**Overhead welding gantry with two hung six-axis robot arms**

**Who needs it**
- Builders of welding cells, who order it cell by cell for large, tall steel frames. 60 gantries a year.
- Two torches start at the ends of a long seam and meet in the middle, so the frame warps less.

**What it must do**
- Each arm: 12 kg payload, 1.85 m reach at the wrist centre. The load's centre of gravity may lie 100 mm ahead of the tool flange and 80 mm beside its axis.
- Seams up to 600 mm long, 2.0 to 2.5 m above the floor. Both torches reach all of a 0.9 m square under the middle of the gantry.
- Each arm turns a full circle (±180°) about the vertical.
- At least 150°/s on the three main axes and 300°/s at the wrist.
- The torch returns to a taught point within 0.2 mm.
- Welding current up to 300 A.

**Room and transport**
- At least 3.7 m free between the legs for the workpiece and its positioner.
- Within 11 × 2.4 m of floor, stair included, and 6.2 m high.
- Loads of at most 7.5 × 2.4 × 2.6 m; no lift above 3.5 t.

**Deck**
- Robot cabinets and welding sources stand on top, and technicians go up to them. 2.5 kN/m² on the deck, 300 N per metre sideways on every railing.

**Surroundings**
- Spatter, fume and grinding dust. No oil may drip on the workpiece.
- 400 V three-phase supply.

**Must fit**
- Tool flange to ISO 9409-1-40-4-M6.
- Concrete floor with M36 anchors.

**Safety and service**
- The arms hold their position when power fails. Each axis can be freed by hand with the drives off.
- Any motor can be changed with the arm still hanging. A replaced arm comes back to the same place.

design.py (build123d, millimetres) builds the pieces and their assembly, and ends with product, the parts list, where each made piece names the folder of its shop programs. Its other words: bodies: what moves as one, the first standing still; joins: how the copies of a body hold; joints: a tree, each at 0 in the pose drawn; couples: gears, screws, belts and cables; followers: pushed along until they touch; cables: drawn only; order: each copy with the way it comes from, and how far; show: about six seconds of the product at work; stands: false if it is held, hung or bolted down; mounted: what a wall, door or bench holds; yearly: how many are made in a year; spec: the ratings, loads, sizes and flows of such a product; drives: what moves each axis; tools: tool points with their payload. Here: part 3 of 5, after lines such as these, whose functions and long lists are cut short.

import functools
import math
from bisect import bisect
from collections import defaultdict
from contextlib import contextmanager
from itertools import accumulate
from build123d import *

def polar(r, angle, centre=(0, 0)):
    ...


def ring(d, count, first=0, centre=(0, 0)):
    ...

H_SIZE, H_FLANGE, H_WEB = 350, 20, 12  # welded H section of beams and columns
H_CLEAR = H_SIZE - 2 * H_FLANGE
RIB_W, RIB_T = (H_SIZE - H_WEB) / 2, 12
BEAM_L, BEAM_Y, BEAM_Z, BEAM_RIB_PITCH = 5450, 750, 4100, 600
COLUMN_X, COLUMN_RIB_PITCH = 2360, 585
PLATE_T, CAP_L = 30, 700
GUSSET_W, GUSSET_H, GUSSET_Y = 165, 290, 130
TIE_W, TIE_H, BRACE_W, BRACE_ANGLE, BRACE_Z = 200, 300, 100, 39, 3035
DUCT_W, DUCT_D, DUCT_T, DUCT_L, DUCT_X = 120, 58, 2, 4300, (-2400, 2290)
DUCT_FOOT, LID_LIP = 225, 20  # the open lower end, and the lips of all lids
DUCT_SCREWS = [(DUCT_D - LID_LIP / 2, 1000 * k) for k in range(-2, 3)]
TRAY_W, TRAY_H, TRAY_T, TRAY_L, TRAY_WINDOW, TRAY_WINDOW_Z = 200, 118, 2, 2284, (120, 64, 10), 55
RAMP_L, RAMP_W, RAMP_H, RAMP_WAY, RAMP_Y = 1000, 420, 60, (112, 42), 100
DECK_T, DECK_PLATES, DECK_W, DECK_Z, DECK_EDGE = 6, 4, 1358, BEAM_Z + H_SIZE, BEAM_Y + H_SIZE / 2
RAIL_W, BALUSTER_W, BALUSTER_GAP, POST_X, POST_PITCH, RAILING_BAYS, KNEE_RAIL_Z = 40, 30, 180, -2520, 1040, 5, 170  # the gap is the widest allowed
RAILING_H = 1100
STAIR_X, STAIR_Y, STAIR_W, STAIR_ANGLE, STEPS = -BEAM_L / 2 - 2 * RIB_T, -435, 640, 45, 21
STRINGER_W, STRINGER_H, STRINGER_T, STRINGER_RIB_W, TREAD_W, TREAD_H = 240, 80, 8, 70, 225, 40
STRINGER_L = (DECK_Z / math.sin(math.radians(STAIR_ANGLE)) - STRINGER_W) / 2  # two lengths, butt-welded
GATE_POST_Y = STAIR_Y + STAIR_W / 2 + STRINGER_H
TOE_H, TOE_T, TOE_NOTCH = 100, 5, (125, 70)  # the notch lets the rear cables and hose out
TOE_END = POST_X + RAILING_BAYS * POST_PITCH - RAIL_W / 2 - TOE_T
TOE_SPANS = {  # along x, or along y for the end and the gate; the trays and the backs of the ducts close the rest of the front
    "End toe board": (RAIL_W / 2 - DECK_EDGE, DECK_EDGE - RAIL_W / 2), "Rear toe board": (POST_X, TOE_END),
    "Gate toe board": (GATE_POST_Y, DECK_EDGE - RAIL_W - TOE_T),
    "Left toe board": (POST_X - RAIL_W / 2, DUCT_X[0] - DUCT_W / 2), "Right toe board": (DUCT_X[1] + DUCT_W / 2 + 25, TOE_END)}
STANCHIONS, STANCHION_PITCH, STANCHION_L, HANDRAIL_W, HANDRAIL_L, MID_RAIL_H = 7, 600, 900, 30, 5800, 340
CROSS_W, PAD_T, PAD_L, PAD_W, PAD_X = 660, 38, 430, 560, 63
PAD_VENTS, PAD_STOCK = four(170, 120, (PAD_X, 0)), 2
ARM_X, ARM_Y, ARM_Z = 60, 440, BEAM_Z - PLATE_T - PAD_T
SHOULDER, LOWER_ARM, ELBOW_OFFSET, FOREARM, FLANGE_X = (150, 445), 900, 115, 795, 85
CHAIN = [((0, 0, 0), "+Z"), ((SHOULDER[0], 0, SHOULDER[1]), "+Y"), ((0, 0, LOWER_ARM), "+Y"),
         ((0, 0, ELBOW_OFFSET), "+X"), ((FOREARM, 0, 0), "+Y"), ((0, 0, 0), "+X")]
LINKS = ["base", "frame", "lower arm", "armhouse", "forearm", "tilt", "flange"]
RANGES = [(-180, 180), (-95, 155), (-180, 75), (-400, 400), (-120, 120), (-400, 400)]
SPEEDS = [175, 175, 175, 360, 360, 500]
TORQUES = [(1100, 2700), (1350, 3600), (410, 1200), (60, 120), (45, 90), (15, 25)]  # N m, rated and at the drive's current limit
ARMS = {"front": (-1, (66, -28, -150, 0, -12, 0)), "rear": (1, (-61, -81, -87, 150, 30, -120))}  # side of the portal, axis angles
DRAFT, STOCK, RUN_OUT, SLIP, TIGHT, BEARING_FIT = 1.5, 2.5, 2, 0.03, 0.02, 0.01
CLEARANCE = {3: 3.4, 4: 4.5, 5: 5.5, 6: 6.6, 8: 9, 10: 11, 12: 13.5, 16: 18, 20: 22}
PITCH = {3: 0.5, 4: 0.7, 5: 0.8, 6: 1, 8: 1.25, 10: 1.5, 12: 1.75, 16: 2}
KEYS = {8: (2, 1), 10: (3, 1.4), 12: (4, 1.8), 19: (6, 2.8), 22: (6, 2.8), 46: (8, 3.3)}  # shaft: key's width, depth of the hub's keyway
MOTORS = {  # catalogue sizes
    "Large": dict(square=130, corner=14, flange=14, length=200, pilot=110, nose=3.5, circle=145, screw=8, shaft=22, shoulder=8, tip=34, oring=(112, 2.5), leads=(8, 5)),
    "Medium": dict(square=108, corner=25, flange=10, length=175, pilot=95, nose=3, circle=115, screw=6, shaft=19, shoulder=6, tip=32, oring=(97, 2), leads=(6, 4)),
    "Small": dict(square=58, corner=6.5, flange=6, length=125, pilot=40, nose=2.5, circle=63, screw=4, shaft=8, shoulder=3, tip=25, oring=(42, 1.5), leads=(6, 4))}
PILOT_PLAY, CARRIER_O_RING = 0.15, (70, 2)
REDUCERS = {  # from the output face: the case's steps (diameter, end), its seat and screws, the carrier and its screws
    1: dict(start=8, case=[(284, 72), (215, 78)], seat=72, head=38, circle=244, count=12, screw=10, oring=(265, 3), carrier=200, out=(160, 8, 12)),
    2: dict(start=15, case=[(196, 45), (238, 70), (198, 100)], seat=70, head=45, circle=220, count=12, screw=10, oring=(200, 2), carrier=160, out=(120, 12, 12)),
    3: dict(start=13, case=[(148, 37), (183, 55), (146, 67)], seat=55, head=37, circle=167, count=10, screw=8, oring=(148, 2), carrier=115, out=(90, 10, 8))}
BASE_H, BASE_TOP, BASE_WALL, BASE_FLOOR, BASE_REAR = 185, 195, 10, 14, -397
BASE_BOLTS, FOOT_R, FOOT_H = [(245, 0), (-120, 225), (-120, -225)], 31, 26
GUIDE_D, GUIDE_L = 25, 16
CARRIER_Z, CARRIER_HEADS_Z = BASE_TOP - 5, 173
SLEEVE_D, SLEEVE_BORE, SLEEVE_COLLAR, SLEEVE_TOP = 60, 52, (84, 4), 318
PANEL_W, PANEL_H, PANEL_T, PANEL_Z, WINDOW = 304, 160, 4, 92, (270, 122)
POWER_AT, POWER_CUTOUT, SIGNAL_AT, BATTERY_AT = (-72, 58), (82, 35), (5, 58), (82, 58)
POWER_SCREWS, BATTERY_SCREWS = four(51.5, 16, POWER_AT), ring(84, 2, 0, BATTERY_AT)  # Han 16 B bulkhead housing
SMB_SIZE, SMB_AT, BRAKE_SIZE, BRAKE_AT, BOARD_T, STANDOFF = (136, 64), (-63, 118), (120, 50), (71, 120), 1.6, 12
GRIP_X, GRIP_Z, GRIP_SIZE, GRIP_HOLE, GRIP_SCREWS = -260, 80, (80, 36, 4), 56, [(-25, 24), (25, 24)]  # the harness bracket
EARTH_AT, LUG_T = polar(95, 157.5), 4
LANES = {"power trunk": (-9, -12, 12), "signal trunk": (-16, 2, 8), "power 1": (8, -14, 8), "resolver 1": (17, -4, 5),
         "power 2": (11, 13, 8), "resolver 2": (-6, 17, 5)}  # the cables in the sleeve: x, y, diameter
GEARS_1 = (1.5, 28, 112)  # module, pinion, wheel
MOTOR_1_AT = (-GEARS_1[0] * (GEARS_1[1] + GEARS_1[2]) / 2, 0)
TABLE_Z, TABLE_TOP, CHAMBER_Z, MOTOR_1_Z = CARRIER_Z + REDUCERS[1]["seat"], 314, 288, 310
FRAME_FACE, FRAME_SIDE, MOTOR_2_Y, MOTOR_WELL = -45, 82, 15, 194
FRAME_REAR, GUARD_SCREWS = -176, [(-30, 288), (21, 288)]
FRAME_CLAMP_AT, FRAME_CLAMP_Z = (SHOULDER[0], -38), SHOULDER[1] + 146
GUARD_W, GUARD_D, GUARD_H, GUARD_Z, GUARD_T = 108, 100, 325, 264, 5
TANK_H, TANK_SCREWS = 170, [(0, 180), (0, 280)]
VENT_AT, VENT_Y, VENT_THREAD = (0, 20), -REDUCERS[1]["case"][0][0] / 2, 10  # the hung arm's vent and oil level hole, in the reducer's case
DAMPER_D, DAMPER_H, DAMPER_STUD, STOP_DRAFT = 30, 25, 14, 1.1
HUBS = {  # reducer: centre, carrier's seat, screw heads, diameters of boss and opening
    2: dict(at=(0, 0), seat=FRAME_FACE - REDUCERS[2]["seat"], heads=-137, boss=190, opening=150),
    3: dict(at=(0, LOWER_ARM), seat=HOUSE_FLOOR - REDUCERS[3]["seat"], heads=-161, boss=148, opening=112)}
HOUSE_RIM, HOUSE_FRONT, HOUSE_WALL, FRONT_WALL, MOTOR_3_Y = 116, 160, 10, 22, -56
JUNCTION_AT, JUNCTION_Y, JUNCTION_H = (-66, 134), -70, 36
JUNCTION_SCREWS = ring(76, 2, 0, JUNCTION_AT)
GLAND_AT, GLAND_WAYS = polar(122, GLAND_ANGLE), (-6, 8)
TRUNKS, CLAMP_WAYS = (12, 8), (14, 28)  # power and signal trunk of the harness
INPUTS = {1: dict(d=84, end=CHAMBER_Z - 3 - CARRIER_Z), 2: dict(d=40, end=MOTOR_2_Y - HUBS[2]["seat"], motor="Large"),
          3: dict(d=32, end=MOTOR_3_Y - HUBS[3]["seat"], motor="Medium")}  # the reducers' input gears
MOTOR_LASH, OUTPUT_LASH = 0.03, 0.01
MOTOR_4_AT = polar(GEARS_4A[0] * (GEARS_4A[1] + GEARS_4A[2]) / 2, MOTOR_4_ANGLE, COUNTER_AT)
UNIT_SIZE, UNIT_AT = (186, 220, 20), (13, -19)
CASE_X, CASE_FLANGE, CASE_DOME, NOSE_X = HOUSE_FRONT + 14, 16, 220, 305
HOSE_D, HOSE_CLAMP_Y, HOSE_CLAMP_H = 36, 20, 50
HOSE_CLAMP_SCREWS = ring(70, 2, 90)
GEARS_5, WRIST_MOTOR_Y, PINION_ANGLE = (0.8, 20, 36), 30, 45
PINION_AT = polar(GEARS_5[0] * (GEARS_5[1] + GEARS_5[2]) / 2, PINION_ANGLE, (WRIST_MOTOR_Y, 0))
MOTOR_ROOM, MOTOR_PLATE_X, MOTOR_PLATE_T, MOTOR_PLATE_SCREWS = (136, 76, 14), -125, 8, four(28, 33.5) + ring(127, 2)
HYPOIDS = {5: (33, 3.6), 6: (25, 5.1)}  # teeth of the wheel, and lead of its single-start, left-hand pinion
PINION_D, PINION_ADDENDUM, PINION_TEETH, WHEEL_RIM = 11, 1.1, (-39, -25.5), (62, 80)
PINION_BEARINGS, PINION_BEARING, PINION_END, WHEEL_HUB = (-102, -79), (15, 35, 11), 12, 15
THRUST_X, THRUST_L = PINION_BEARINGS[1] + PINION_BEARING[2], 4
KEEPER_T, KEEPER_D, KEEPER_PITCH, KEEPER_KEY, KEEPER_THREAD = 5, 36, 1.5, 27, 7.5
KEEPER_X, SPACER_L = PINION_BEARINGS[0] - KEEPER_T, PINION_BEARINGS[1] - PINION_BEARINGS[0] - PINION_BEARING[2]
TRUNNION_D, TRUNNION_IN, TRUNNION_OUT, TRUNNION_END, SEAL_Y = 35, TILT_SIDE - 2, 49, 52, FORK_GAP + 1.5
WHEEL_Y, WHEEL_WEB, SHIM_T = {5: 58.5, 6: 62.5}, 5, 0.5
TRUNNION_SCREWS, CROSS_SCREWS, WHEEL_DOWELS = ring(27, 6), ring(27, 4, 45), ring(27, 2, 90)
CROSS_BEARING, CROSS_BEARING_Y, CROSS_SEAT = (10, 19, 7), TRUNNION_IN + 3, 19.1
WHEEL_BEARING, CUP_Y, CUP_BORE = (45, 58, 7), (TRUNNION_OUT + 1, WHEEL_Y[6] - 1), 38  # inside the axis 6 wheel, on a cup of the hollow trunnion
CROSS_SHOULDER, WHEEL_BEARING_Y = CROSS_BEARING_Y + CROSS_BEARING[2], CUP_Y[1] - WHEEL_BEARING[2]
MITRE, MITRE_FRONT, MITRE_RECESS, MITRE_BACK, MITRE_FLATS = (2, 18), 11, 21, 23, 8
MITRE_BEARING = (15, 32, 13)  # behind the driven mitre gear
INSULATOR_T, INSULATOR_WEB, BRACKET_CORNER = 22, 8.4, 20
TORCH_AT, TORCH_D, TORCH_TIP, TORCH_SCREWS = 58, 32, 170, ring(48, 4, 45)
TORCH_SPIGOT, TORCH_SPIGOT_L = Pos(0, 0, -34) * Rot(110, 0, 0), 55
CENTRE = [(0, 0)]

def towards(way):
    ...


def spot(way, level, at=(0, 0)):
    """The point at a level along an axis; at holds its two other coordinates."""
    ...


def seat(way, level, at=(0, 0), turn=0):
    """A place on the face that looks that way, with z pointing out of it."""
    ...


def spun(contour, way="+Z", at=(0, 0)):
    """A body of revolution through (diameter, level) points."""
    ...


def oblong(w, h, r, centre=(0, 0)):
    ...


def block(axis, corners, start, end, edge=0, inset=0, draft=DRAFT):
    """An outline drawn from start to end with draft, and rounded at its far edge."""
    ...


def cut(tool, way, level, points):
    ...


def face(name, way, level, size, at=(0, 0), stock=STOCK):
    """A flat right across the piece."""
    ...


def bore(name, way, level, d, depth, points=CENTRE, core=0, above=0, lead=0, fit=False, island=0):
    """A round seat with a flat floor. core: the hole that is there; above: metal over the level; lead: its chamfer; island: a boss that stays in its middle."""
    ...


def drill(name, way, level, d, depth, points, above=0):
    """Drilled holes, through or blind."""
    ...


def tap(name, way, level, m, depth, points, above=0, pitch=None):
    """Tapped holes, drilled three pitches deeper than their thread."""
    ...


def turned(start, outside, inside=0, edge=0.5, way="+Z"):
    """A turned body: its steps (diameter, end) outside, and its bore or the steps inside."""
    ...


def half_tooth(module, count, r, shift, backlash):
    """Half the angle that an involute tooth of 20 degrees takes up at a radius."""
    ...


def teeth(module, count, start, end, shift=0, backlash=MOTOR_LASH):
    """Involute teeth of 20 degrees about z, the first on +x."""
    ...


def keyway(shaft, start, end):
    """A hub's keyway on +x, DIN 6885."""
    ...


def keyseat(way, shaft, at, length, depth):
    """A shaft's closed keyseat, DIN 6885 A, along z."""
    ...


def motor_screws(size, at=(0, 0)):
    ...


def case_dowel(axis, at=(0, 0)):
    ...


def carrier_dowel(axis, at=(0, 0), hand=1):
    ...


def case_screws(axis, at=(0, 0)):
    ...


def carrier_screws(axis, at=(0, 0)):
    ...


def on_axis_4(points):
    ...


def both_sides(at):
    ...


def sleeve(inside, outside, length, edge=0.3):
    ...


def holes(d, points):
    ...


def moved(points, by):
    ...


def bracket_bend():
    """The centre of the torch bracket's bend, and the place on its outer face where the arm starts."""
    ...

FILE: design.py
def make_mounting_pad():
    """Its face, seats and threads are cut after it is welded to the deck."""
    with BuildPart() as pad:
        with BuildSketch(Plane.XY.offset(PAD_STOCK)):
            with Locations((PAD_X, 0)):
                RectangleRounded(PAD_L, PAD_W, 20)
        extrude(amount=-PAD_T - PAD_STOCK)
        face("seating face", "+Z", 0, (PAD_L + 4, PAD_W + 4), (PAD_X, 0), stock=PAD_STOCK)
        drill("vents", "+Z", 0, 9, PAD_T + 1, PAD_VENTS, above=PAD_STOCK)
        bore("vent mouths", "+Z", 0, 16, 7, PAD_VENTS, above=PAD_STOCK)
        bore("guide sleeve seats", "+Z", 0, GUIDE_D, GUIDE_L / 2, BASE_BOLTS[1:], lead=0.5, fit=True)
        tap("mounting bolts", "+Z", 0, 16, PAD_T + 4, BASE_BOLTS)
    return pad.part


# ================================================================ bought parts, to catalogue sizes
CAP_HEADS = {3: (5.5, 2.5), 4: (7, 3), 5: (8.5, 4), 6: (10, 5), 8: (13, 6), 10: (16, 8), 12: (18, 10), 16: (24, 14)}  # head, key
ON_BASE = (Align.CENTER, Align.CENTER, Align.MIN)


def rods(d, start, end, points=CENTRE, mode=Mode.ADD, way="+Z"):
    add([seat(way, start, at) * Solid.make_cylinder(d / 2, end - start) for at in points], mode=mode)


def socket(key, top, depth):
    with BuildSketch(Plane.XY.offset(top), mode=Mode.PRIVATE) as plan:
        RegularPolygon(key / 2, 6, major_radius=False)
    extrude(plan.sketch, -depth, mode=Mode.SUBTRACT)


def make_cap_screw(m, length):
    head, key = CAP_HEADS[m]
    with BuildPart() as screw:
        add(spun([(0, -length), (m - 1, -length), (m, 0.5 - length), (m, 0), (head, 0), (head, 0.9 * m), (0.9 * head, m), (0, m)]))
        socket(key, m, 0.55 * m)
    return screw.part


def make_button_screw(m, length):
    with BuildPart() as screw:
        add(spun([(0, -length), (m - 1, -length), (m, 0.5 - length), (m, 0), (1.9 * m, 0), (1.9 * m, 0.08 * m), (1.7 * m, 0.22 * m), (0.8 * m, 0.55 * m), (0, 0.55 * m)]))
        socket(0.6 * m, 0.55 * m, 0.35 * m)
    return screw.part


def hexagon(across, height):
    corners = across / math.cos(math.radians(30))
    edge = 0.4 * (corners - across)
    with BuildSketch(mode=Mode.PRIVATE) as plan:
        RegularPolygon(across / 2, 6, major_radius=False)
    extrude(plan.sketch, height)
    add(spun([(0, 0), (across - 0.1, 0), (corners + 0.1, edge), (corners + 0.1, height - edge), (across - 0.1, height), (0, height)]), mode=Mode.INTERSECT)


def make_hex_screw(m, length):
    with BuildPart() as screw:
        hexagon(1.5 * m, 0.625 * m)
        add(spun([(0, -length), (m - 1.2, -length), (m, 0.6 - length), (m, 0), (0, 0)]))
    return screw.part


def make_nut(m):
    with BuildPart() as nut:
        hexagon(1.5 * m, 0.9 * m)
        Hole(m / 2)
    return nut.part


def make_oil_plug():
    with BuildPart() as stopper:
        turned(-8, [(10, 0)], edge=0.6)
        socket(5, 0, 4)
    return stopper.part


def make_hose_nipple():
    with BuildPart() as nipple:
        turned(-8, [(10, 0), (14, 6), (8, 20)], 5)
    return nipple.part


def make_dowel(d, length):
    return sleeve(0, d, length, 0.1 * d)


def make_washer(inside, outside, thickness):
    return sleeve(inside, outside, thickness, 0.2)


def make_key(width, height, length):
    with BuildPart() as key:
        with BuildSketch():
            SlotOverall(length, width, rotation=90)
        extrude(amount=height)
    return key.part


def make_standoff():
    with BuildPart() as standoff:
        with BuildSketch(Plane.XY.offset(PANEL_T)):
            RegularPolygon(2.75, 6, major_radius=False)
        extrude(amount=STANDOFF - PANEL_T)
        rods(3, 0, PANEL_T)
        rods(3, STANDOFF - 6, STANDOFF, mode=Mode.SUBTRACT)
    return standoff.part


def make_damper():
    with BuildPart() as damper:
        turned(-DAMPER_STUD, [(8, 0), (DAMPER_D, DAMPER_H)], edge=1)
    return damper.part


def make_insert():
    return sleeve(6, 8, 12)


def make_needle_bearing():
    """The drawn cup is oversize until it is pressed in."""
    return sleeve(12 + SLIP, 16 + 2 * TIGHT, 10)


def make_button_cap():
    with BuildPart() as cap:
        turned(-2.5, [(11, 0), (7.7, PANEL_T), (9, PANEL_T + 1)], edge=0.3)
        rods(4.4, -1.5, PANEL_T + 1, mode=Mode.SUBTRACT)
    return cap.part


def make_earth_lug():
    with BuildPart() as lug:
        rods(12, 0, 1)
        rods(4.4, 0, 12, [(7.5, 0)])
        rods(CLEARANCE[6], 0, 1, mode=Mode.SUBTRACT)
    return lug.part


def make_lock_nut():
    with BuildPart() as nut:
        turned(0, [(50, 1), (58, 9)], 40)
        with PolarLocations(29, 4):
            Box(5, 6, 9, align=ON_BASE, mode=Mode.SUBTRACT)
    return nut.part


def make_o_ring(inside, cord):
    with BuildPart() as seal:
        Torus((inside + cord) / 2, cord / 2)
    return seal.part


def make_lip_seal(inside, outside, width):
    wall = (outside - inside) / 3
    with BuildPart() as seal:
        add(spun([(inside + 1, 0), (outside - 0.6, 0), (outside, 0.3), (outside, width), (outside - wall, width), (outside - wall, width / 3),
                  (inside + wall, width / 3), (inside + wall, 0.9 * width), (inside - 0.2, 0.9 * width), (inside - 0.2, 0.6 * width)]))
    return seal.part


def race(inside, outside, width, play=0):
    """The steps between a bearing's rings."""
    d = inside + 0.32 * (outside - inside) + play
    return [(d, width / 3 + play / 10), (d - 0.12 * (outside - inside), 2 * width / 3 - play / 10), (d, width)]


def make_inner_ring(inside, outside, width):
    with BuildPart() as inner:
        turned(0, race(inside, outside, width), inside, 0.3)
    return inner.part


def make_outer_ring(inside, outside, width):
    return sleeve(race(inside, outside, width, 0.1), outside, width)


def motor_sockets(size):
    """The mouths of a motor's power and resolver plugs, on its rear cover."""
    motor = MOTORS[size]
    return [(side * 0.2 * motor["square"], -0.25 * motor["square"], -motor["length"] - 12) for side in (1, -1)]


def motor_room(size):
    """Inside a motor: the bore of the stator, and where brake and resolver start."""
    motor = MOTORS[size]
    return round(0.55 * motor["square"]), -round(0.6 * motor["length"]), -round(0.8 * motor["length"])


def groove(inside, cord, way, level):
    """It squeezes its O-ring by a fifth."""
    cut(spun([(inside, 0), (inside, -0.8 * cord), (inside + 2.7 * cord, -0.8 * cord), (inside + 2.7 * cord, 0)]), way, level, CENTRE)


def make_motor_stator(size):
    motor, (room, _, resolver) = MOTORS[size], motor_room(size)
    square, length = motor["square"], motor["length"]
    across = motor["circle"] - CAP_HEADS[motor["screw"]][0] - 1
    with BuildPart() as stator:
        with BuildSketch():
            RectangleRounded(square, square, motor["corner"])
            holes(CLEARANCE[motor["screw"]], motor_screws(size))
        extrude(amount=-motor["flange"])
        for start, end, narrower in ((-motor["flange"], resolver, 4), (resolver, -length, 0)):
            with BuildSketch(Plane.XY.offset(start)):
                Rectangle(square - narrower, square - narrower)
                Rectangle(across, across, rotation=45, mode=Mode.INTERSECT)
            extrude(amount=end - start)
        chamfer(stator.edges().group_by(Axis.Z)[0], 0.05 * square)
        turned(0, [(motor["pilot"] - SLIP, motor["nose"])], edge=0.3)
        for (x, y, z), lead in zip(motor_sockets(size), motor["leads"]):
            rods(lead + 8, z, -length, [(x, y)])
        groove(*motor["oring"], "+Z", 0)
        rods(room, 5 - length, -motor["flange"], mode=Mode.SUBTRACT)
        rods(motor["shaft"] + 6.1, -motor["flange"], motor["nose"], mode=Mode.SUBTRACT)
    return stator.part


def shaft_key(shaft, start, end):
    width, depth = KEYS[shaft]
    add(Pos(0, SLIP / 2 - width / 2, start) * Solid.make_box(shaft / 2 + depth - 0.2, width - SLIP, end - start))


def make_motor_rotor(size):
    motor, (room, brake, _) = MOTORS[size], motor_room(size)
    shaft = motor["shaft"]
    with BuildPart() as rotor:
        turned(5.2 - motor["length"], [(shaft + 6, brake + 0.2), (room - 1, -motor["flange"] - 0.2), (shaft + 6, motor["shoulder"]), (shaft, motor["tip"])])
        shaft_key(shaft, motor["shoulder"] + 3, motor["tip"] - 3)
        if size == "Large":
            rods(8, motor["tip"] - 19, motor["tip"], mode=Mode.SUBTRACT)
    return rotor.part


def make_motor_brake(size):
    room, brake, resolver = motor_room(size)
    with BuildPart() as part:
        turned(resolver, [(room, brake)], MOTORS[size]["shaft"] + 6.4)
    return part.part


def make_motor_resolver(size):
    room, _, resolver = motor_room(size)
    with BuildPart() as part:
        turned(5 - MOTORS[size]["length"], [(room, resolver)], MOTORS[size]["shaft"] + 6.6)
    return part.part


def make_reducer_case(axis):
    reducer = REDUCERS[axis]
    level, screws = reducer["seat"], case_screws(axis)
    *steps, (pilot, end) = reducer["case"]
    with BuildPart() as case:
        room = reducer["carrier"] + 0.1
        turned(reducer["start"], [*steps, (pilot - SLIP, end)], [(room, 25), (room + 10, 50), (room, end - 2), (INPUTS[axis]["d"] + 1, end)], edge=0.8)
        rods(CLEARANCE[reducer["screw"]], reducer["head"], level, screws, Mode.SUBTRACT)
        rods(CAP_HEADS[reducer["screw"]][0] + 2, 0, reducer["head"], screws, Mode.SUBTRACT)
        rods(6, level - 7, level, [case_dowel(axis)], Mode.SUBTRACT)
        groove(*reducer["oring"], "+Z", level)
        if axis == 1:
            rods(9, VENT_Y, 0, [VENT_AT], Mode.SUBTRACT, "+Y")
            rods(10, VENT_Y, VENT_Y + VENT_THREAD, [VENT_AT], Mode.SUBTRACT, "+Y")
    return case.part


def make_reducer_carrier(axis):
    reducer = REDUCERS[axis]
    d, end = reducer["carrier"], reducer["case"][-1][1] - 3
    with BuildPart() as carrier:
        turned(0, [(d - PILOT_PLAY, 7), (d - SLIP, 25.05), (d + 10, 49.95), (d - SLIP, end)], edge=0.8)
        rods(INPUTS[axis]["d"] + 0.1, 30, end, mode=Mode.SUBTRACT)
        rods(INPUTS[axis]["d"] + 6.1, 30, 40, mode=Mode.SUBTRACT)
        rods(SLEEVE_D + 4 if axis == 1 else 20, 0, 30, mode=Mode.SUBTRACT)
        rods(reducer["out"][2], 0, 22, carrier_screws(axis), Mode.SUBTRACT)
        rods(6, 0, 7, [carrier_dowel(axis)], Mode.SUBTRACT)
        groove(*CARRIER_O_RING, "-Z", 0)
    return carrier.part


def make_reducer_input(axis):
    hub = INPUTS[axis]
    with BuildPart() as gear:
        if axis == 1:
            module, _, count = GEARS_1
            turned(30.1, [(hub["d"] + 6, 39.9), (hub["d"], hub["end"] - 14), (module * (count + 2), hub["end"])], SLEEVE_D + 4)
            teeth(module, count, hub["end"] - 14, hub["end"], backlash=0.08)
        else:
            motor = MOTORS[hub["motor"]]
            end, floor = hub["end"] - motor["shoulder"], hub["end"] - motor["tip"] - 1
            turned(30.1, [(hub["d"] + 6, 39.9), (hub["d"], end)], [(9, floor), (motor["shaft"] + BEARING_FIT, end)])
            keyway(motor["shaft"], floor, end)
    return gear.part


def half_thread(lead, r):
    """Half the width of a hypoid pinion's tooth along its axis, at a radius."""
    return lead / 4 - (r - PINION_D / 2) * math.tan(math.radians(20))


def hypoid_flank(axis, r, height, side):
    """The point of a wheel's flank at a radius and a height over the pinion's axis: as far as the pinion's tooth sweeps on that side."""
    count, lead = HYPOIDS[axis]

    def swept(across):
        angle = math.asin((PINION_AT[1] + across) / r)
        middle = r * math.cos(angle) + lead * (count * angle - math.atan2(across, height)) / math.tau
        return side * middle + half_thread(lead, math.hypot(across, height)) + OUTPUT_LASH

    return polar(r, 180 + side * max(swept(k / 10) for k in range(-20, 21)) * 360 / (count * lead))


def make_hypoid_wheel(axis):
    """Its back lies on z = WHEEL_WEB, and its teeth look down on the pinion."""
    count, (inside, outside), line = HYPOIDS[axis][0], WHEEL_RIM, PINION_AT[0] - WHEEL_Y[axis]
    tips, roots = PINION_D / 2 - PINION_ADDENDUM, PINION_D / 2 + PINION_ADDENDUM + 0.2
    radii, sections = [(inside - 1 + (outside - inside + 2) * k / 4) / 2 for k in range(5)], []
    for height in (tips - 0.1, PINION_D / 2, roots):
        left, right = ([Vector(*hypoid_flank(axis, r, height, side), line + height) for r in radii] for side in (-1, 1))
        sections.append(Wire([Edge.make_spline(left), Edge.make_line(left[-1], right[-1]), Edge.make_spline(right[::-1]), Edge.make_line(right[0], left[0])]))
    gap = Solid.make_loft(sections)
    bearing_seat = [(inside, WHEEL_BEARING_Y - WHEEL_Y[6]), (WHEEL_BEARING[1] - BEARING_FIT, CUP_Y[1] - WHEEL_Y[6]), (WHEEL_BEARING[1] - 3, 0)]
    with BuildPart() as wheel:
        turned(line + tips, [(outside, WHEEL_WEB)], [*(bearing_seat if axis == 6 else [(inside, 0)]), (16, WHEEL_WEB)], edge=0.3)
        add([Rot(0, 0, 360 * k / count) * gap for k in range(count)], mode=Mode.SUBTRACT)
        rods(CLEARANCE[4], 0, WHEEL_WEB, TRUNNION_SCREWS, Mode.SUBTRACT)
        rods(4, 0, WHEEL_WEB, WHEEL_DOWELS, Mode.SUBTRACT)
    return wheel.part


def make_hypoid_pinion(axis):
    lead, rear, (first, last) = HYPOIDS[axis][1], PINION_BEARINGS[0], PINION_TEETH
    root, tip = PINION_D / 2 - PINION_ADDENDUM - 0.2, PINION_D / 2 + PINION_ADDENDUM
    flank = [(r, lead / 2 - half_thread(lead, r)) for r in (root, tip + 0.2)]
    gap = Face(Wire.make_polygon([(r, 0, side * w) for side in (1, -1) for r, w in flank[::side]]))
    turn = Solid.sweep(gap, Edge.make_helix(lead, lead, PINION_D / 2, lefthand=True), is_frenet=True)
    with BuildPart() as pinion:
        turned(rear - WHEEL_HUB + 0.5, [(PINION_END, rear + 0.5), (PINION_BEARING[0] + BEARING_FIT, THRUST_X), (20, THRUST_X + 3), (2 * tip, last)], edge=0.3)
        for k in range(math.floor(first / lead) - 1, math.ceil(last / lead)):
            add(Pos(0, 0, (k + 0.25) * lead) * Rot(0, 0, 90) * turn, mode=Mode.SUBTRACT)
        keyseat("+X", PINION_END, rear - WHEEL_HUB / 2, 10, 2.5)
        rods(5, rear - WHEEL_HUB, rear - 2, mode=Mode.SUBTRACT)
    return pinion.part


def make_mitre_gear():
    """Straight bevel teeth, involute on the back cone; the apex of the pitch cone is the origin."""
    module, count = MITRE
    cone = module * count / math.sqrt(2)
    toe, root = 1 - 8.5 / cone, 1.25 * module

    def on_cone(scale, r, angle=0):
        out, across = polar(r, angle)
        return Vector(out / math.sqrt(2), across, (2 * cone - out) / math.sqrt(2)) * scale

    def profile(scale):
        radii = [cone + k * module for k in (-1.4, -0.75, -0.4, 0, 0.45, 0.9)]
        left, right = ([on_cone(scale, r, side * half_tooth(module, count * math.sqrt(2), r, 0, OUTPUT_LASH)) for r in radii] for side in (-1, 1))
        lines = [(left[-1], right[-1]), (right[1], right[0]), (right[0], left[0]), (left[0], left[1])]
        return Wire([Edge.make_spline(left[1:]), Edge.make_spline(right[1:]), *(Edge.make_line(*ends) for ends in lines)])

    heel, tip = on_cone(1, cone - root), on_cone(toe, cone - root)
    with BuildPart() as gear:
        add(spun([(0, MITRE_FRONT), (18, MITRE_FRONT), (20, tip.Z), (2 * tip.X, tip.Z), (2 * heel.X, heel.Z), (2 * heel.X - 2, heel.Z + 1), (20, heel.Z + 1),
                  (20, MITRE_BACK), (12.7, MITRE_BACK), (12.1, MITRE_BACK - 0.3), (12.1, MITRE_RECESS), (0, MITRE_RECESS)]))
        tooth = Solid.make_loft([profile(toe + 0.01), profile(0.995)], ruled=True)
        add([Rot(0, 0, 360 * k / count) * tooth for k in range(count)])
        with BuildSketch(Plane.XY.offset(MITRE_FRONT)):
            Circle(5)
            Rectangle(12, MITRE_FLATS, mode=Mode.INTERSECT)
        extrude(amount=MITRE_RECESS - MITRE_FRONT, mode=Mode.SUBTRACT)
    return gear.part

def make_power_connector():
    """Bulkhead housing with its hood latched on; the floor cable enters toward -y."""
    with BuildPart() as connector:
        with BuildSketch():
            RectangleRounded(113, 43, 4)
            holes(CLEARANCE[4], moved(POWER_SCREWS, (-POWER_AT[0], -POWER_AT[1])))
        extrude(amount=4)
        with BuildSketch(Plane.XY.offset(4)):
            RectangleRounded(93, 43, 6)
        extrude(amount=72)
        fillet(connector.edges().group_by(Axis.Z)[-1], 5)
        with Locations((0, 0, 24)):
            Box(76, 51, 10)  # the latches
        with Locations((0, 0, -16)):
            Box(77, 33, 16, align=ON_BASE)
        rods(30, -42, -21, [(-15, 52)], way="+Y")
    return connector.part


def make_signal_connector():
    with BuildPart() as connector:
        turned(-14, [(20, 0), (28, 4), (23, 16), (27, 34), (24, 62)])
        rods(18, -34, 0, [(0, 48)], way="+Y")
    return connector.part


def make_panel_nut():
    with BuildPart() as nut:
        with BuildSketch():
            RegularPolygon(12, 6, major_radius=False)
            holes(20, CENTRE)
        extrude(amount=4)
    return nut.part


def lugged_box(length, width, height, screws, m):
    with BuildPart() as box:
        with BuildSketch():
            RectangleRounded(math.dist(*screws) + 14, width, 4)
            holes(CLEARANCE[m], ring(math.dist(*screws), 2))
        extrude(amount=LUG_T)
        Box(length, width, height, align=ON_BASE)
        fillet(box.edges().group_by(Axis.Z)[-1], 3)
    return box.part


def make_battery():
    return lugged_box(68, 36, 22, BATTERY_SCREWS, 4)


def make_harness_junction():
    return lugged_box(62, 44, JUNCTION_H, JUNCTION_SCREWS, 5)


def make_harness_clamp():
    with BuildPart() as clamp:
        with Locations((14, 0, 0)):
            Box(44, 14, 21, align=ON_BASE)
        rods(CLEARANCE[6], 0, 21, mode=Mode.SUBTRACT)
        for d, x in zip(TRUNKS, CLAMP_WAYS):
            rods(d, -7, 7, [(x, 11)], Mode.SUBTRACT, "+Y")
    return clamp.part


def make_grommet():
    with BuildPart() as grommet:
        turned(-14, [(38, -12.5), (36.2, 0), (42, 2)])
        for d, way in zip(TRUNKS, GLAND_WAYS):
            rods(d, -14, 2, [(0, way)], Mode.SUBTRACT)
    return grommet.part


def make_harness_grommet():
    t = GRIP_SIZE[2]
    with BuildPart() as grommet:
        turned(-6, [(GRIP_HOLE + 8, 0), (GRIP_HOLE + 0.2, t), (GRIP_HOLE + 2, t + 6)])
        for x, y, d in LANES.values():
            rods(d, -6, t + 6, [(x, y)], Mode.SUBTRACT)
    return grommet.part


def make_edge_guard():
    """A rubber channel round the edge of a window in the tray."""
    with BuildPart() as guard:
        for inset, start, end in ((-5, 0, 1.5), (-0.1, -TRAY_T, 0), (-0.8, -TRAY_T - 1.5, -TRAY_T)):
            add(block("Z", oblong(*TRAY_WINDOW), start, end, inset=inset, draft=0))
        add(block("Z", oblong(*TRAY_WINDOW), -TRAY_T - 2, 2, inset=3, draft=0), mode=Mode.SUBTRACT)
    return guard.part


def make_cable_ramp():
    with BuildPart() as ramp:
        with BuildSketch(Plane.XZ):
            half = [(RAMP_W / 2, 0), (RAMP_W / 2, 4), (RAMP_WAY[0] / 2 + 10, RAMP_H)]
            Polygon(*half, *((-x, z) for x, z in half[::-1]), align=None)
            Rectangle(*RAMP_WAY, align=(Align.CENTER, Align.MIN), mode=Mode.SUBTRACT)
        extrude(amount=RAMP_L / 2, both=True)
    return ramp.part


def make_expansion_tank():
    (_, low), (_, high) = TANK_SCREWS
    with BuildPart() as tank:
        with Locations((0, (low + high) / 2, 0)):
            Box(90, TANK_H, 80, align=ON_BASE)
        fillet(tank.edges(), 14)
        rods(8, (low + high - TANK_H) / 2 - 16, low, [(0, 40)], way="+Y")
        rods(36, high, (low + high + TANK_H) / 2 + 14, [(0, 40)], way="+Y")  # cap with the relief valve
        rods(6, 0, 12, TANK_SCREWS, Mode.SUBTRACT)
    return tank.part


def make_hose_clamp():
    with BuildPart() as clamp:
        Box(14, 86, 6, align=ON_BASE)
        Box(14, 30, HOSE_CLAMP_H, align=ON_BASE)
        rods(HOSE_D + 14, -12, 12, [(0, HOSE_CLAMP_H)], way="+X")
        rods(HOSE_D + 2, -12, 12, [(0, HOSE_CLAMP_H)], Mode.SUBTRACT, "+X")
        rods(CLEARANCE[6], 0, 6, HOSE_CLAMP_SCREWS, Mode.SUBTRACT)
    return clamp.part


def make_torch():
    """A machine torch along z. Its breakaway mount lies behind z = 0, with the hose spigot on its side; a bellows covers the neck's seat."""
    bellows = [(TORCH_D - 1 - 5 * (k % 2), 14 + 3 * k) for k in range(9)]
    with BuildPart() as torch:
        add(spun([(0, -60), (44, -60), (54, -54), (54, -12), (62, -12), (62, 0), (TORCH_D, 0), (TORCH_D, 12), *bellows, (TORCH_D - 1, 70), (20, 84), (20, 110),
                  (26, 112), (26, 148), (17, TORCH_TIP), (13, TORCH_TIP), (13, TORCH_TIP - 10), (0, TORCH_TIP - 10)]))
        add(TORCH_SPIGOT * Solid.make_cylinder(16, TORCH_SPIGOT_L))
        rods(6, -11, 0, TORCH_SCREWS, Mode.SUBTRACT)
    return torch.part


# ================================================================ parts list
ORANGE, BLUE, DARK = "#c8502a paint", "#4a5f96 paint", "dark grey paint"
IRON, CAST_ALU, ALU, S355, DC01 = "ductile iron", "aluminium A356", "aluminium 6061-T6", "structural steel S355", "steel DC01"
GEAR_STEEL, SHAFT_STEEL, FREE_STEEL = "case-hardening steel 16MnCr5", "alloy steel 42CrMo4", "free-cutting steel 11SMnPb30"
MADE = [
    (S355, BLUE, ["Column flange", "Column web", "Beam flange", "Lower beam flange", "Beam web", "Rib", "Foot plate", "Cap plate", "Gusset", "Tie", "Brace",
                  "Cross plate", "Joist", "Deck plate", "End plate", "Landing plate", "Mounting pad", "Stair plate", "Left stringer", "Right stringer", "Stringer rib",
                  "Tread", "Stanchion", "Handrail"]),
    (S355, "#d9a628 paint", ["Railing post", "Side rail", "End rail", "Short rail", "Baluster",
                               "End toe board", "Rear toe board", "Gate toe board", "Left toe board", "Right toe board"]),
    (S355, "#7488b8 paint", ["Cable duct", "Duct lid"]),
    (DC01, "light grey paint", ["Left tray", "Right tray", "Tray lid"]),
    (IRON, ORANGE, ["Base", "Frame", "Lower arm", "Gear case", "Tilt housing"]),
    (CAST_ALU, ORANGE, ["Armhouse", "Armhouse cover", "Forearm tube", "Wrist housing", "Wrist cover"]),
    (ALU, ORANGE, ["Shoulder cover", "Elbow cover", "Bearing plate"]),
    (ALU, "aluminium", ["Motor plate"]),
    (DC01, ORANGE, ["Hatch cover", "Tilt cover"]),
    (S355, ORANGE, ["Tank guard"]),
    (DC01, DARK, ["Connector plate", "Harness bracket"]),
    (GEAR_STEEL, "steel", ["Axis 1 pinion", "Axis 4 wheel", "Countershaft", "Counter wheel", "Motor pinion", "Wrist wheel", "Cable sleeve"]),
    (SHAFT_STEEL, "steel", ["Axis 4 shaft", "Driven trunnion", "Hollow trunnion", "Cross shaft", "Tool flange"]),
    (SHAFT_STEEL, "blackened steel", ["Stop pin"]),
    (FREE_STEEL, "steel", ["Guide sleeve", "Inner spacer", "Outer spacer", "Thrust ring", "Trunnion spacer", "Bearing keeper", "Eccentric bush"]),
    ("bearing steel 100Cr6", "steel", ["Needle race", "Seal sleeve"]),
    ("stainless steel 304", "stainless steel", ["Torch bracket", "Flange shim"]),
    ("phenolic laminate", "#4a2f20 plastic", ["Insulator"]),
    ("acetal (POM)", "black plastic", ["Sleeve liner", "Cable bush"]),
    ("rubber NBR", "black rubber", ["Connector gasket", "Wrist gasket"]),
    ("FR4", "green plastic", ["Measurement board", "Brake release board"])]
PIECES = {name: {"folder": name.lower().replace(" ", "_"), "material": material, "finish": finish} for material, finish, names in MADE for name in names}

MOTOR_TYPES = {  # name, grams of stator, rotor, brake and resolver
    "Large": ("AC servo motor 400 V 3 kW, 11 Nm 9 A, 30 Nm 25 A peak, with 24 V 0.9 A brake of 24 Nm, shaft seal, resolver and thermistor", (7600, 2100, 1400, 200)),
    "Medium": ("AC servo motor 400 V 1.3 kW, 4.2 Nm 3 A, 12 Nm 9 A peak, with 24 V 0.6 A brake of 8 Nm, shaft seal, resolver and thermistor", (4100, 1100, 750, 150)),
    "Small": ("AC servo motor 400 V 0.4 kW, 1.1 Nm 1.2 A, 3.3 Nm 3.6 A peak, with 24 V 0.3 A brake of 1.4 Nm, shaft seal, resolver and thermistor", (1120, 270, 125, 60))}
REDUCER_TYPES = {  # name, ratio, grams of case, carrier and input gear
    1: ("hollow cycloidal reducer 1470 Nm 33.6:1 with main bearings, seal, oil port and centre gear", 33.6, (12900, 14700, 2800)),
    2: ("cycloidal reducer 1600 Nm 145:1 with main bearings and seal", 145, (8200, 13900, 700)),
    3: ("cycloidal reducer 600 Nm 121:1 with main bearings and seal", 121, (3800, 5000, 230))}
BEARINGS = {"3800": CROSS_BEARING, "6900": (10, 22, 6), "3002": MITRE_BEARING, "6005": (25, 47, 12), "6807": (35, 47, 7), "3807": (35, 47, 10), "6809": WHEEL_BEARING,
            "7202": PINION_BEARING, "71909": (45, 68, 12), "71911": (55, 80, 13)}
SCREW_STANDARDS = {"Cap": "ISO4762", "Button": "ISO7380", "Hex": "ISO4017"}
PLAIN_WASHERS = {6: (6.4, 12, 1.6), 12: (13, 24, 2.5), 16: (17, 30, 3), 20: (21, 37, 3)}
LIP_SEALS = [(SLEEVE_D, 75, 8), (90, 110, 12), (50, 58, 4), (TRUNNION_D, 42, 4)]
WASHERS = {"Shim 10": ("bearing spacer washer", 10.1, 13.5, 2), "Shim 15": ("shim washer, chosen by measuring,", 15.1, 20, SHIM_T),
           "Sealing washer M10": ("bonded sealing washer", 10.7, 16, 1.5), "Large washer M4": ("washer ISO 7093", 4.3, 12, 1),
           "Large washer M5": ("shaft end washer, hardened to 45 HRC,", 5.3, 18, 2), "Large washer M8": ("shaft end washer", 8.4, 26, 2)}


def threads(d, points, start, end, male=False, pitch=None):
    return [{"male": male, "d": d, "pitch": pitch or PITCH[d], "from": [*at, start], "to": [*at, end]} for at in points]


def buy(name, what, material, finish, grams=None, **more):
    PIECES[name] = {"bought": what, "material": material, "finish": finish, **({"grams": grams} if grams else {}), **more}


def list_bought():
    for size, (what, (stator, rotor, brake, resolver)) in MOTOR_TYPES.items():
        tip = MOTORS[size]["tip"]
        buy(f"{size} motor stator", what, "steel", ORANGE if size == "Large" else "black paint", stator)
        buy(f"{size} motor rotor", what, "steel", "steel", rotor, threads=threads(8, CENTRE * (size == "Large"), tip, tip - 19))
        buy(f"{size} motor brake", what, "steel", "blackened steel", brake)
        buy(f"{size} motor resolver", what, "steel", "copper", resolver)
    for axis, (what, _, (case, carrier, gear)) in REDUCER_TYPES.items():
        buy(f"Axis {axis} reducer case", what, "steel", DARK, case)
        buy(f"Axis {axis} reducer carrier", what, "steel", "steel", carrier, threads=threads(REDUCERS[axis]["out"][2], carrier_screws(axis), 0, 22))
        buy(f"Axis {axis} reducer input", what, "steel", "steel", gear)
    for axis, (count, _) in HYPOIDS.items():
        for part, grams in (("wheel", {5: 295, 6: 385}[axis]), ("pinion", 100)):
            buy(f"Axis {axis} hypoid {part}", f"high-ratio hypoid gear set {count}:1, carburised and lapped", "steel", "steel", grams,
                threads=threads(5, CENTRE * (part == "pinion"), PINION_BEARINGS[0] - WHEEL_HUB + 0.5, PINION_BEARINGS[0] - 2))
    for number, (inside, outside, width) in BEARINGS.items():
        kind = {"71": "sealed 25 degree angular contact", "72": "40 degree angular contact",
                **dict.fromkeys(("30", "38"), "sealed double-row angular contact")}.get(number[:2], "sealed")
        what = f"BEARING {number}" if number[0] == "6" and inside <= 25 else f"{kind} ball bearing {number} {inside} x {outside} x {width}"
        for part in ("inner", "outer"):
            buy(f"Bearing {number} {part}", what, "steel", "steel")
    for inside, outside, width in LIP_SEALS:
        buy(f"Lip seal {inside}", f"radial shaft seal {inside} x {outside} x {width} FKM", "rubber FKM", "black rubber")
    for inside, cord in [CARRIER_O_RING] + [unit["oring"] for unit in (*MOTORS.values(), *REDUCERS.values())]:
        buy(f"O-ring {inside}", f"ORING {inside}x{cord}", "rubber NBR", "black rubber")
    for name, (what, inside, outside, thickness) in WASHERS.items():
        buy(name, f"{what} {inside} x {outside} x {thickness}", "steel", "steel")
    for width, height, length in ((8, 7, 20), (4, 4, 10), (3, 3, 8)):
        buy(f"Key {width}", f"parallel key DIN 6885 A {width} x {height} x {length}", "steel", "steel")
    for name, what in (("Dowel 4", "ISO2338 4x12"), ("Dowel 6", "ISO2338 6x14"), ("Dowel 10", "ISO2338 10x45"), ("Nut M20", "ISO4032 M20")):
        PIECES[name] = {"bought": what}
    for m in PLAIN_WASHERS:
        PIECES[f"Washer M{m}"] = {"bought": f"ISO7089 M{m}"}
    buy("Mitre gear", f"carburised mitre gear, module {MITRE[0]}, {MITRE[1]} teeth, lapped as a pair", "steel", "steel", 50)
    buy("Needle bearing", "drawn cup needle roller bearing HK1210 12 x 16 x 10", "steel", "steel", 5)
    buy("Standoff", f"hexagon spacer M3 x {STANDOFF - PANEL_T}, male and female", "steel", "zinc steel",
        threads=threads(3, CENTRE, PANEL_T, 0, True) + threads(3, CENTRE, STANDOFF, STANDOFF - 6))
    buy("Damper", f"polyurethane buffer {DAMPER_D} x {DAMPER_H}, 92 Shore A, with M8 stud", "TPU", "black rubber", 36, threads=threads(8, CENTRE, 0, -DAMPER_STUD, True))
    buy("Insert M6", "threaded steel insert M6, M8x1 outside, 12 long", "steel", "zinc steel", 2, threads=threads(8, CENTRE, 12, 0, True, 1) + threads(6, CENTRE, 12, 0))
    buy("Edge guard", f"edge protection profile for {TRAY_T} mm sheet, cut to length", "rubber EPDM", "black rubber")
    buy("Cable ramp", f"drop-over cable ramp {RAMP_L} x {RAMP_W} x {RAMP_H}", "rubber", "black rubber")
    buy("Button cap", "sealing cap for a push button, 7 mm hole", "silicone", "black rubber")
    buy("Earth lug", "angled ring terminal M6, 2.5 mm2", "copper", "zinc steel")
    buy("Harness grommet", f"split cable grommet {GRIP_HOLE} mm, six ways", "rubber NBR", "black rubber")
    buy("Lock nut", "lock nut KM8 M40x1.5", "steel", "steel", 85, threads=threads(40, CENTRE, 0, 9, pitch=1.5))
    buy("Oil plug", "screw plug DIN 906 M10x1", "steel", "zinc steel", 4, threads=threads(10, CENTRE, 0, -8, True, 1))
    buy("Hose nipple", "hose nipple M10x1 for 8 mm hose", "brass", "brass", 12, threads=threads(10, CENTRE, 0, -8, True, 1))
    buy("Expansion tank", "oil expansion container 1 l with diaphragm, relief valve and threaded inserts", "HDPE", "white plastic", 260, threads=threads(6, TANK_SCREWS, 0, 12))
    buy("Power connector", "heavy-duty connector size 16 B, 32 contacts of 500 V 16 A and earth, keyed, with gasket and hood", "aluminium", "light grey paint", 450)
    buy("Signal connector", "round signal connector M23, 12 poles, keyed, with plug", "brass", "nickel", 130, threads=threads(20, CENTRE, 0, -14, True, 1.5))
    buy("Panel nut", "lock nut M20x1.5", "brass", "nickel", 8, threads=threads(20, CENTRE, 0, 4, pitch=1.5))
    buy("Battery", "primary lithium battery pack 7.2 V 3.6 Ah in a case, with fuse and protection diode", "ABS", "black plastic", 70)
    buy("Harness junction", "harness junction with keyed plugs, 500 V 16 A", "PA6", "black plastic", 140)
    buy("Harness clamp", "split twin cable clamp 12 and 8 mm, with steel bush", "PA6", "black plastic", 12)
    buy("Grommet", "split cable grommet 36 mm, two ways", "rubber NBR", "black rubber")
    buy("Hose clamp", "hinged hose guide 38 mm", "PA6", "grey plastic", 60)
    buy("Torch", "robot welding torch 350 A with gas nozzle, in a spring-seated breakaway mount with 24 V collision switch", "brass", DARK, 1600,
        threads=threads(6, TORCH_SCREWS, 0, -11))


list_bought()
PIECES["Axis 1 reducer case"]["threads"] = [{"male": False, "d": 10, "pitch": 1, "from": [*spot("Y", VENT_Y, VENT_AT)], "to": [*spot("Y", VENT_Y + VENT_THREAD, VENT_AT)]}]
PIECES["Bearing keeper"]["threads"] = threads(KEEPER_D, CENTRE, 0, KEEPER_T, True, KEEPER_PITCH)
PIECES["Wrist housing"]["threads"] = [{"male": False, "d": KEEPER_D, "pitch": KEEPER_PITCH, "from": [KEEPER_X, *at], "to": [KEEPER_X + KEEPER_THREAD, *at]} for at in both_sides(PINION_AT)]

# ================================================================ assembly: each copy is placed at its step of the order
# Every screw, plug and nut goes in with a compound that locks and seals its thread; screws that carry an axis are 12.9.
PLACES, FRAMES, BODIES = defaultdict(list), {"portal": Location()}, defaultdict(list, portal=[])
JOINS, JOINTS, COUPLES, FOLLOWERS, DRIVES, TOOLS, CABLES, ORDER = [], [], [], [], [], [], [], []
BENCHES = [ORDER]
FLIP = Rot(180, 0, 0)
STAIR_HEAD = seat("+X", STAIR_X, (STAIR_Y, BEAM_Z + H_SIZE / 2))
PANEL, EARTH = seat("+X", BASE_REAR - PANEL_T), seat("-Z", CARRIER_HEADS_Z, EARTH_AT, 180)
GRIP = seat("+X", GRIP_X, (0, GRIP_Z), -90)
FRAME_CLAMP = seat("+Z", FRAME_CLAMP_Z, FRAME_CLAMP_AT, 90)
GUARD = seat("-Y", GUARD_D / 2, (FRAME_REAR - GUARD_W / 2, GUARD_Z))
MOTOR_1, MOTOR_2, MOTOR_3 = seat("-Z", MOTOR_1_Z, MOTOR_1_AT), seat("-Y", MOTOR_2_Y, SHOULDER, -90), seat("-Y", MOTOR_3_Y, turn=-90)
MOTOR_4 = seat("+X", HOUSE_FRONT, *on_axis_4([MOTOR_4_AT]), 180)
WRIST_SIDES = {5: Pos(FOREARM, 0, 0), 6: Pos(FOREARM, 0, 0) * FLIP}
WRIST_MOTOR = seat("+X", MOTOR_PLATE_X - MOTOR_PLATE_T, (WRIST_MOTOR_Y, 0), -90)
HOSE_CLAMP = Pos((HOUSE_FRONT + CASE_X) / 2, HOSE_CLAMP_Y, ELBOW_OFFSET + UNIT_AT[1] + UNIT_SIZE[1] / 2)
BRACKET = seat("+X", FLANGE_X + INSULATOR_T)
TORCH = BRACKET * bracket_bend()[1] * Pos(0, TORCH_AT)


def numbers(vector):
    return [round(v, 5) + 0.0 for v in vector]


def heading(place, way="+Z"):
    return (place * Pos(towards(way))).position - place.position


def copy_of(piece, body, place):
    PLACES[piece].append(FRAMES[body] * place)
    name = f"{piece}-{len(PLACES[piece])}"
    BODIES["portal" if body.endswith("base") else body].append(name)
    return name


def step(names, body, place, way="+Z", travel=60):
    BENCHES[-1].append({"put": names, **({"from": numbers(heading(FRAMES[body] * place, way)), "travel": travel} if BENCHES[-1] else {})})


def by_path(body, *moves):
    """Gives the last step several straight moves, from its place outward."""
    BENCHES[-1][-1] = {"put": BENCHES[-1][-1]["put"], "path": [numbers((FRAMES[body] * Pos(*move)).position - FRAMES[body].position) for move in moves]}


def put(piece, body, *places, way="+Z", travel=60, **joins):
    """Copies that come from a way of their own; press=, weld= and the like name what they are joined to."""
    names = [copy_of(piece, body, place) for place in places or [Location()]]
    step(names, body, places[0] if places else Location(), way, travel)
    JOINS.extend([name, other, kind] for kind, others in joins.items() for other in others for name in names)
    return names


@contextmanager
def bench(name):
    """A group that is built aside."""
    BENCHES.append([])
    yield [f"@{name}"]
    ORDER.append({"group": name, "steps": BENCHES.pop()})


def screws(m, length, body, place, points=CENTRE, kind="Cap"):
    piece = f"{kind} screw M{m}x{length}"
    PIECES[piece] = {"bought": f"{SCREW_STANDARDS[kind]} M{m}x{length}"}
    return put(piece, body, *(place * Pos(*at) for at in points), travel=length + 5)


def bolt(m, length, body, way, level, points, kind="Cap"):
    """Screws whose heads bear on the face that looks that way."""
    place = seat(way, level)
    return screws(m, length, body, place, [tuple((place.inverse() * Pos(spot(way, level, at))).position) for at in points], kind)


def hinge(name, on, moves, axis, limits=None):
    JOINTS.append({"name": name, "type": "hinge", "on": "portal" if on.endswith("base") else on, "moves": moves,
                   "at": numbers(FRAMES[moves].position), "axis": numbers(axis), **({"range": limits} if limits else {})})


def spindle(name, on, place, way="+Z"):
    """A body that turns freely about its own z."""
    FRAMES[name] = FRAMES[on] * place
    hinge(name, on, name, heading(FRAMES[name], way))
    return name


def couple(follows, drive, ratio, follower, driver, **more):
    COUPLES.append({"follows": follows, "drive": drive, "ratio": ratio, "between": [*follower, *driver], **more})


def meshed(gears, wheel_angle, toward):
    """The angle at which a pinion's teeth fall into its wheel's gaps."""
    _, pinion, wheel = gears
    return toward + 180 + 180 / pinion - (wheel_angle - toward) * wheel / pinion


def bearing(number, body, place, inner_body, way="+Z", travel=60, housing=(), shaft=()):
    """Presses a bearing into the housing or onto the shaft that is named, and gives the inner ring."""
    outer = copy_of(f"Bearing {number} outer", body, place)
    inner = copy_of(f"Bearing {number} inner", inner_body, FRAMES[inner_body].inverse() * FRAMES[body] * place)
    step([outer, inner], body, place, way, travel)
    JOINS.extend([[outer, name, "press"] for name in housing] + [[inner, name, "press"] for name in shaft])
    return [inner]


def end_screw(m, length, body, place, kind="Cap"):
    """A screw that goes into a shaft's end with its washer on it."""
    washer = f"Large washer M{m}"
    with bench(f"{body} end screw") as group:
        screws(m, length, body, place * Pos(0, 0, WASHERS[washer][-1]), kind=kind)
        put(washer, body, place, way="-Z")
    return group, body, place


def o_ring(inside, cord, body, place):
    put(f"O-ring {inside}", body, place * Pos(0, 0, -0.4 * cord))


def dowels(body, place, shaft, way="+Z"):
    put("Dowel 4", body, *(place * Pos(*at, -6) for at in WHEEL_DOWELS), way=way, press=shaft)


def motor(size, body, place, rotor, pinion=None):
    """A motor with its O-ring and keyed pinion, which retaining compound holds on a small shaft; gives stator, rotor and pinion."""
    names = [copy_of(f"{size} motor {part}", body, place) for part in ("stator", "brake", "resolver")] + [copy_of(f"{size} motor rotor", rotor, Location())]
    step(names, body, place)
    o_ring(*MOTORS[size]["oring"], body, place)
    return names[:1], names[3:], pinion and put(pinion, rotor, Pos(0, 0, MOTORS[size]["shoulder"]), glue=names[3:] if size == "Small" else [])


def fix_motor(group, size, body, place, length, travel=80):
    step(group, body, place, "-Z", travel)
    screws(MOTORS[size]["screw"], length, body, place * Pos(0, 0, -MOTORS[size]["flange"]) * FLIP, motor_screws(size))


def reducer(arm, axis, body, place, output, output_place, gear, length):
    """Screws a reducer's case to its link; gives the part that the axis moves, and the input gear."""
    unit = REDUCERS[axis]
    with bench(f"{arm} reducer {axis}") as group:
        names = [copy_of(f"Axis {axis} reducer case", body, place),
                 copy_of(f"Axis {axis} reducer carrier", output, output_place),
                 copy_of(f"Axis {axis} reducer input", gear, FRAMES[gear].inverse() * FRAMES[body] * place)]
        step(names, body, place)
        o_ring(*unit["oring"], body, place * Pos(0, 0, unit["seat"]))
        o_ring(*CARRIER_O_RING, output, output_place * FLIP)
        put("Dowel 6", body, place * Pos(*case_dowel(axis), unit["seat"] - 7), press=names[:1])
        put("Dowel 6", output, output_place * Pos(*carrier_dowel(axis), -7), way="-Z", press=names[1:2])
    step(group, body, place, "-Z", 180)
    heads = place * Pos(0, 0, unit["head"]) * FLIP
    if axis == 1:  # these screws stand inside the O-ring
        put("Sealing washer M10", body, *(heads * Pos(*at) for at in case_screws(axis)))
        heads *= Pos(0, 0, WASHERS["Sealing washer M10"][-1])
    screws(unit["screw"], length, body, heads, case_screws(axis))
    return [names[axis == 2]], names[2:]


def hub_seat(axis):
    return seat("+Y", HUBS[axis]["seat"], HUBS[axis]["at"])


def drive(arm, axis, stator, rotor, **more):
    rated, peak = TORQUES[axis - 1]
    DRIVES.append({"joint": f"{arm} axis {axis}", "by": stator + rotor, "rated": rated, "peak": peak, "speed": SPEEDS[axis - 1], "brake": True, **more})


def links(arm):
    return [f"{arm} {link}" for link in LINKS]


def arm_seat(side):
    return Pos(ARM_X, side * ARM_Y, ARM_Z) * Rot(0, 0, -90 * side) * FLIP


def lay_axes(arm):
    side, angles = ARMS[arm]
    bodies = links(arm)
    FRAMES[bodies[0]] = arm_seat(side)
    for k, ((at, way), angle) in enumerate(zip(CHAIN, angles)):
        FRAMES[bodies[k + 1]] = FRAMES[bodies[k]] * Location(at, tuple(towards(way)), angle)
        hinge(f"{arm} axis {k + 1}", bodies[k], bodies[k + 1], heading(FRAMES[bodies[k + 1]], way), [end - angle for end in RANGES[k]])


def h_member(kind, place, *sides, flange=None):
    """A welded H along x, with its web across z and the ribs of each side."""
    first = put(flange or f"{kind} flange", "portal", place * seat("-Y", -H_CLEAR / 2))
    web = put(f"{kind} web", "portal", place * Pos(0, 0, -H_WEB / 2), way="+Y", weld=first)
    second = put(f"{kind} flange", "portal", place * seat("+Y", H_CLEAR / 2), weld=web)
    for turn, ribs in zip((0, 180), sides):
        put("Rib", "portal", *(place * Rot(turn, 0, 0) * Pos(x + RIB_T / 2, 0, H_WEB / 2) * Rot(0, -90, 0) for x in ribs), way="+X", travel=RIB_W + 20, weld=web)
    return first, web, second


def build_leg(x, duct_x):
    """Two columns with their tie and braces; gives the weldment and its foot plates."""
    feet, caps, columns, webs = [], {}, [], []
    ribs = [BEAM_Z / 2 - k * COLUMN_RIB_PITCH for k in range(1, 7)]
    for y, sides in ((-BEAM_Y, (ribs[1:], ribs)), (BEAM_Y, (ribs, ribs[1:]))):  # the braces take the place of the top inner rib
        with bench(f"column {len(PLACES['Foot plate']) + 1}") as column:
            first, web, second = h_member("Column", Pos(x, y, BEAM_Z / 2) * seat("+Y", 0, turn=-90), *sides)
            feet += put("Foot plate", "portal", Pos(x, y, 0), way="-Z", weld=first + second)
            caps[y] = put("Cap plate", "portal", Pos(x, y, BEAM_Z - PLATE_T), weld=first + second)
            for flange, turn in ((second, 0), (first, 180)):
                corner = Pos(x, y, BEAM_Z - PLATE_T) * Rot(0, 0, turn)
                put("Gusset", "portal", *(corner * seat("+Y", v - RIB_T / 2, (H_SIZE / 2, 0)) for v in (-GUSSET_Y, GUSSET_Y)), way="+X", travel=200, weld=flange + caps[y])
        columns.append(column)
        webs += web
    with bench(f"leg {len(PLACES['Tie']) + 1}") as leg:
        step(columns[0], "portal", Location())
        put("Tie", "portal", Pos(x, 0, BEAM_Z - PLATE_T - 60 - TIE_H / 2) * seat("+Y", 0, turn=-90), travel=H_SIZE, weld=webs)
        for side in (-1, 1):
            put("Brace", "portal", Pos(x + side * (BRACE_W / 2 + 5), 0, BRACE_Z) * Rot(0, 0, 90 * side) * Rot(0, 90 + BRACE_ANGLE, 0), weld=webs)
            by_path("portal", (0, H_SIZE, 0))
        step(columns[1], "portal", Location(), "+Y", H_SIZE)
        duct = Pos(duct_x, -DECK_EDGE, DUCT_FOOT + DUCT_L / 2) * Rot(0, 0, 180)  # for the cell's supply, from the floor to the tray's open end
        put("Cable duct", "portal", duct, way="+Y", weld=caps[-BEAM_Y])
        put("Duct lid", "portal", duct * Pos(0, DUCT_D + DUCT_T) * Rot(0, 0, 180), way="-Y")
        for way, side in (("+X", 1), ("-X", -1)):
            screws(5, 6, "portal", duct * seat(way, side * DUCT_W / 2), DUCT_SCREWS, "Button")
    return leg, feet


def build_railing(flanges, deck):
    """Along both beams, and across both ends but for the way to the stair."""
    low, high = DECK_Z + KNEE_RAIL_Z, DECK_Z + RAILING_H - RAIL_W / 2

    def panel(piece, middle, length, posts):
        count = math.ceil((length - BALUSTER_GAP) / (BALUSTER_GAP + BALUSTER_W))
        pitch = (length + BALUSTER_W) / (count + 1)
        rail = put(piece, "portal", middle * seat("+X", 0, (0, low)), way="+X", weld=posts)
        bars = put("Baluster", "portal", *(middle * Pos(pitch * (k - (count - 1) / 2), 0, (low + high) / 2) for k in range(count)), weld=rail)
        put(piece, "portal", middle * seat("+X", 0, (0, high)), way="+Y", weld=posts + bars)

    corners = []
    for beam, flange in flanges.items():
        y = math.copysign(DECK_EDGE - RAIL_W / 2, beam)
        posts = put("Railing post", "portal", *(Pos(POST_X + k * POST_PITCH, y, DECK_Z + RAILING_H / 2) for k in range(RAILING_BAYS + 1)), weld=flange)
        for k in range(RAILING_BAYS):
            panel("Side rail", Pos(POST_X + (k + 0.5) * POST_PITCH, y), POST_PITCH - RAIL_W, posts[k:k + 2])
        corners += posts[-1:]
    panel("End rail", Pos(POST_X + RAILING_BAYS * POST_PITCH, 0) * Rot(0, 0, 90), 2 * (DECK_EDGE - RAIL_W), corners)
    gate = put("Railing post", "portal", Pos(POST_X, GATE_POST_Y, DECK_Z + RAILING_H / 2), weld=deck)
    panel("Short rail", Pos(POST_X, (GATE_POST_Y + y) / 2) * Rot(0, 0, 90), DECK_EDGE - GATE_POST_Y - 1.5 * RAIL_W, gate + posts[:1])

    def toe(name, way, level, others):
        """A toe board on the inner faces of the posts."""
        return put(name, "portal", seat(way, level, (sum(TOE_SPANS[name]) / 2, DECK_Z + TOE_H / 2)), weld=others)

    inner, front = DECK_EDGE - RAIL_W, flanges[-BEAM_Y]
    end = toe("End toe board", "-X", TOE_END + TOE_T, corners + front + flange)
    rear = toe("Rear toe board", "-Y", inner, posts[:-1] + flange + end)
    toe("Gate toe board", "+X", POST_X + RAIL_W / 2, gate + deck + rear)
    toe("Left toe board", "+Y", -inner, front)
    toe("Right toe board", "+Y", -inner, front + end)


def build_stair():
    head = put("Stair plate", "portal", STAIR_HEAD)
    slope = Pos(STAIR_X, STAIR_Y, DECK_Z) * Rot(0, 90 - STAIR_ANGLE, 0)  # z runs up the stringers' top edge, and x into them
    sine, rise = math.sin(math.radians(STAIR_ANGLE)), DECK_Z / STEPS
    middle, halves = -DECK_Z / sine / 2, {}
    drops = [(k + 0.5) * STANCHION_PITCH for k in range(STANCHIONS)]
    for side in (-1, 1):
        joint = slope * Pos(STRINGER_W / 2, side * STAIR_W / 2, middle) * Rot(90 - 90 * side, 0, 0)
        upper, lower = ("Right stringer", "Left stringer")[::side]
        halves[side, 1] = put(upper, "portal", joint * Pos(0, 0, side * STRINGER_L / 2), way="-X", weld=head)
        halves[side, -1] = put(lower, "portal", joint * Pos(0, 0, -side * STRINGER_L / 2), way="-X", weld=halves[side, 1])

    def stringer_at(side, place):
        return halves[side, math.copysign(1, (slope.inverse() * place).position.Z - middle)]

    for k in range(1, STEPS):
        place = seat("+Y", STAIR_Y, (STAIR_X - (k - 1) * rise - TREAD_W / 2, DECK_Z - k * rise - TREAD_H / 2))
        put("Tread", "portal", place, way="-X", travel=2 * TREAD_W, weld=stringer_at(-1, place) + stringer_at(1, place))
    for side, outward, inward in ((-1, "-Y", "+Y"), (1, "+Y", "-Y")):
        y, posts = side * (STAIR_W + STRINGER_H) / 2, []
        for drop in drops:
            place = slope * Pos(STRINGER_W / 2, side * (STAIR_W / 2 + STRINGER_T + STRINGER_RIB_W / 2), -drop / sine)
            put("Stringer rib", "portal", place, way=outward, travel=STRINGER_H, weld=stringer_at(side, place))
            posts += put("Stanchion", "portal", Pos(STAIR_X - drop, STAIR_Y + y, DECK_Z - drop + STANCHION_L / 2), weld=stringer_at(side, place))
        put("Handrail", "portal", slope * Pos(-STANCHION_L * sine - HANDRAIL_W / 2, y, middle + STANCHION_L * sine), way="-X", weld=posts)
        put("Handrail", "portal", slope * Pos(-MID_RAIL_H * sine, y - side * HANDRAIL_W, middle + MID_RAIL_H * sine), way=inward, weld=posts)
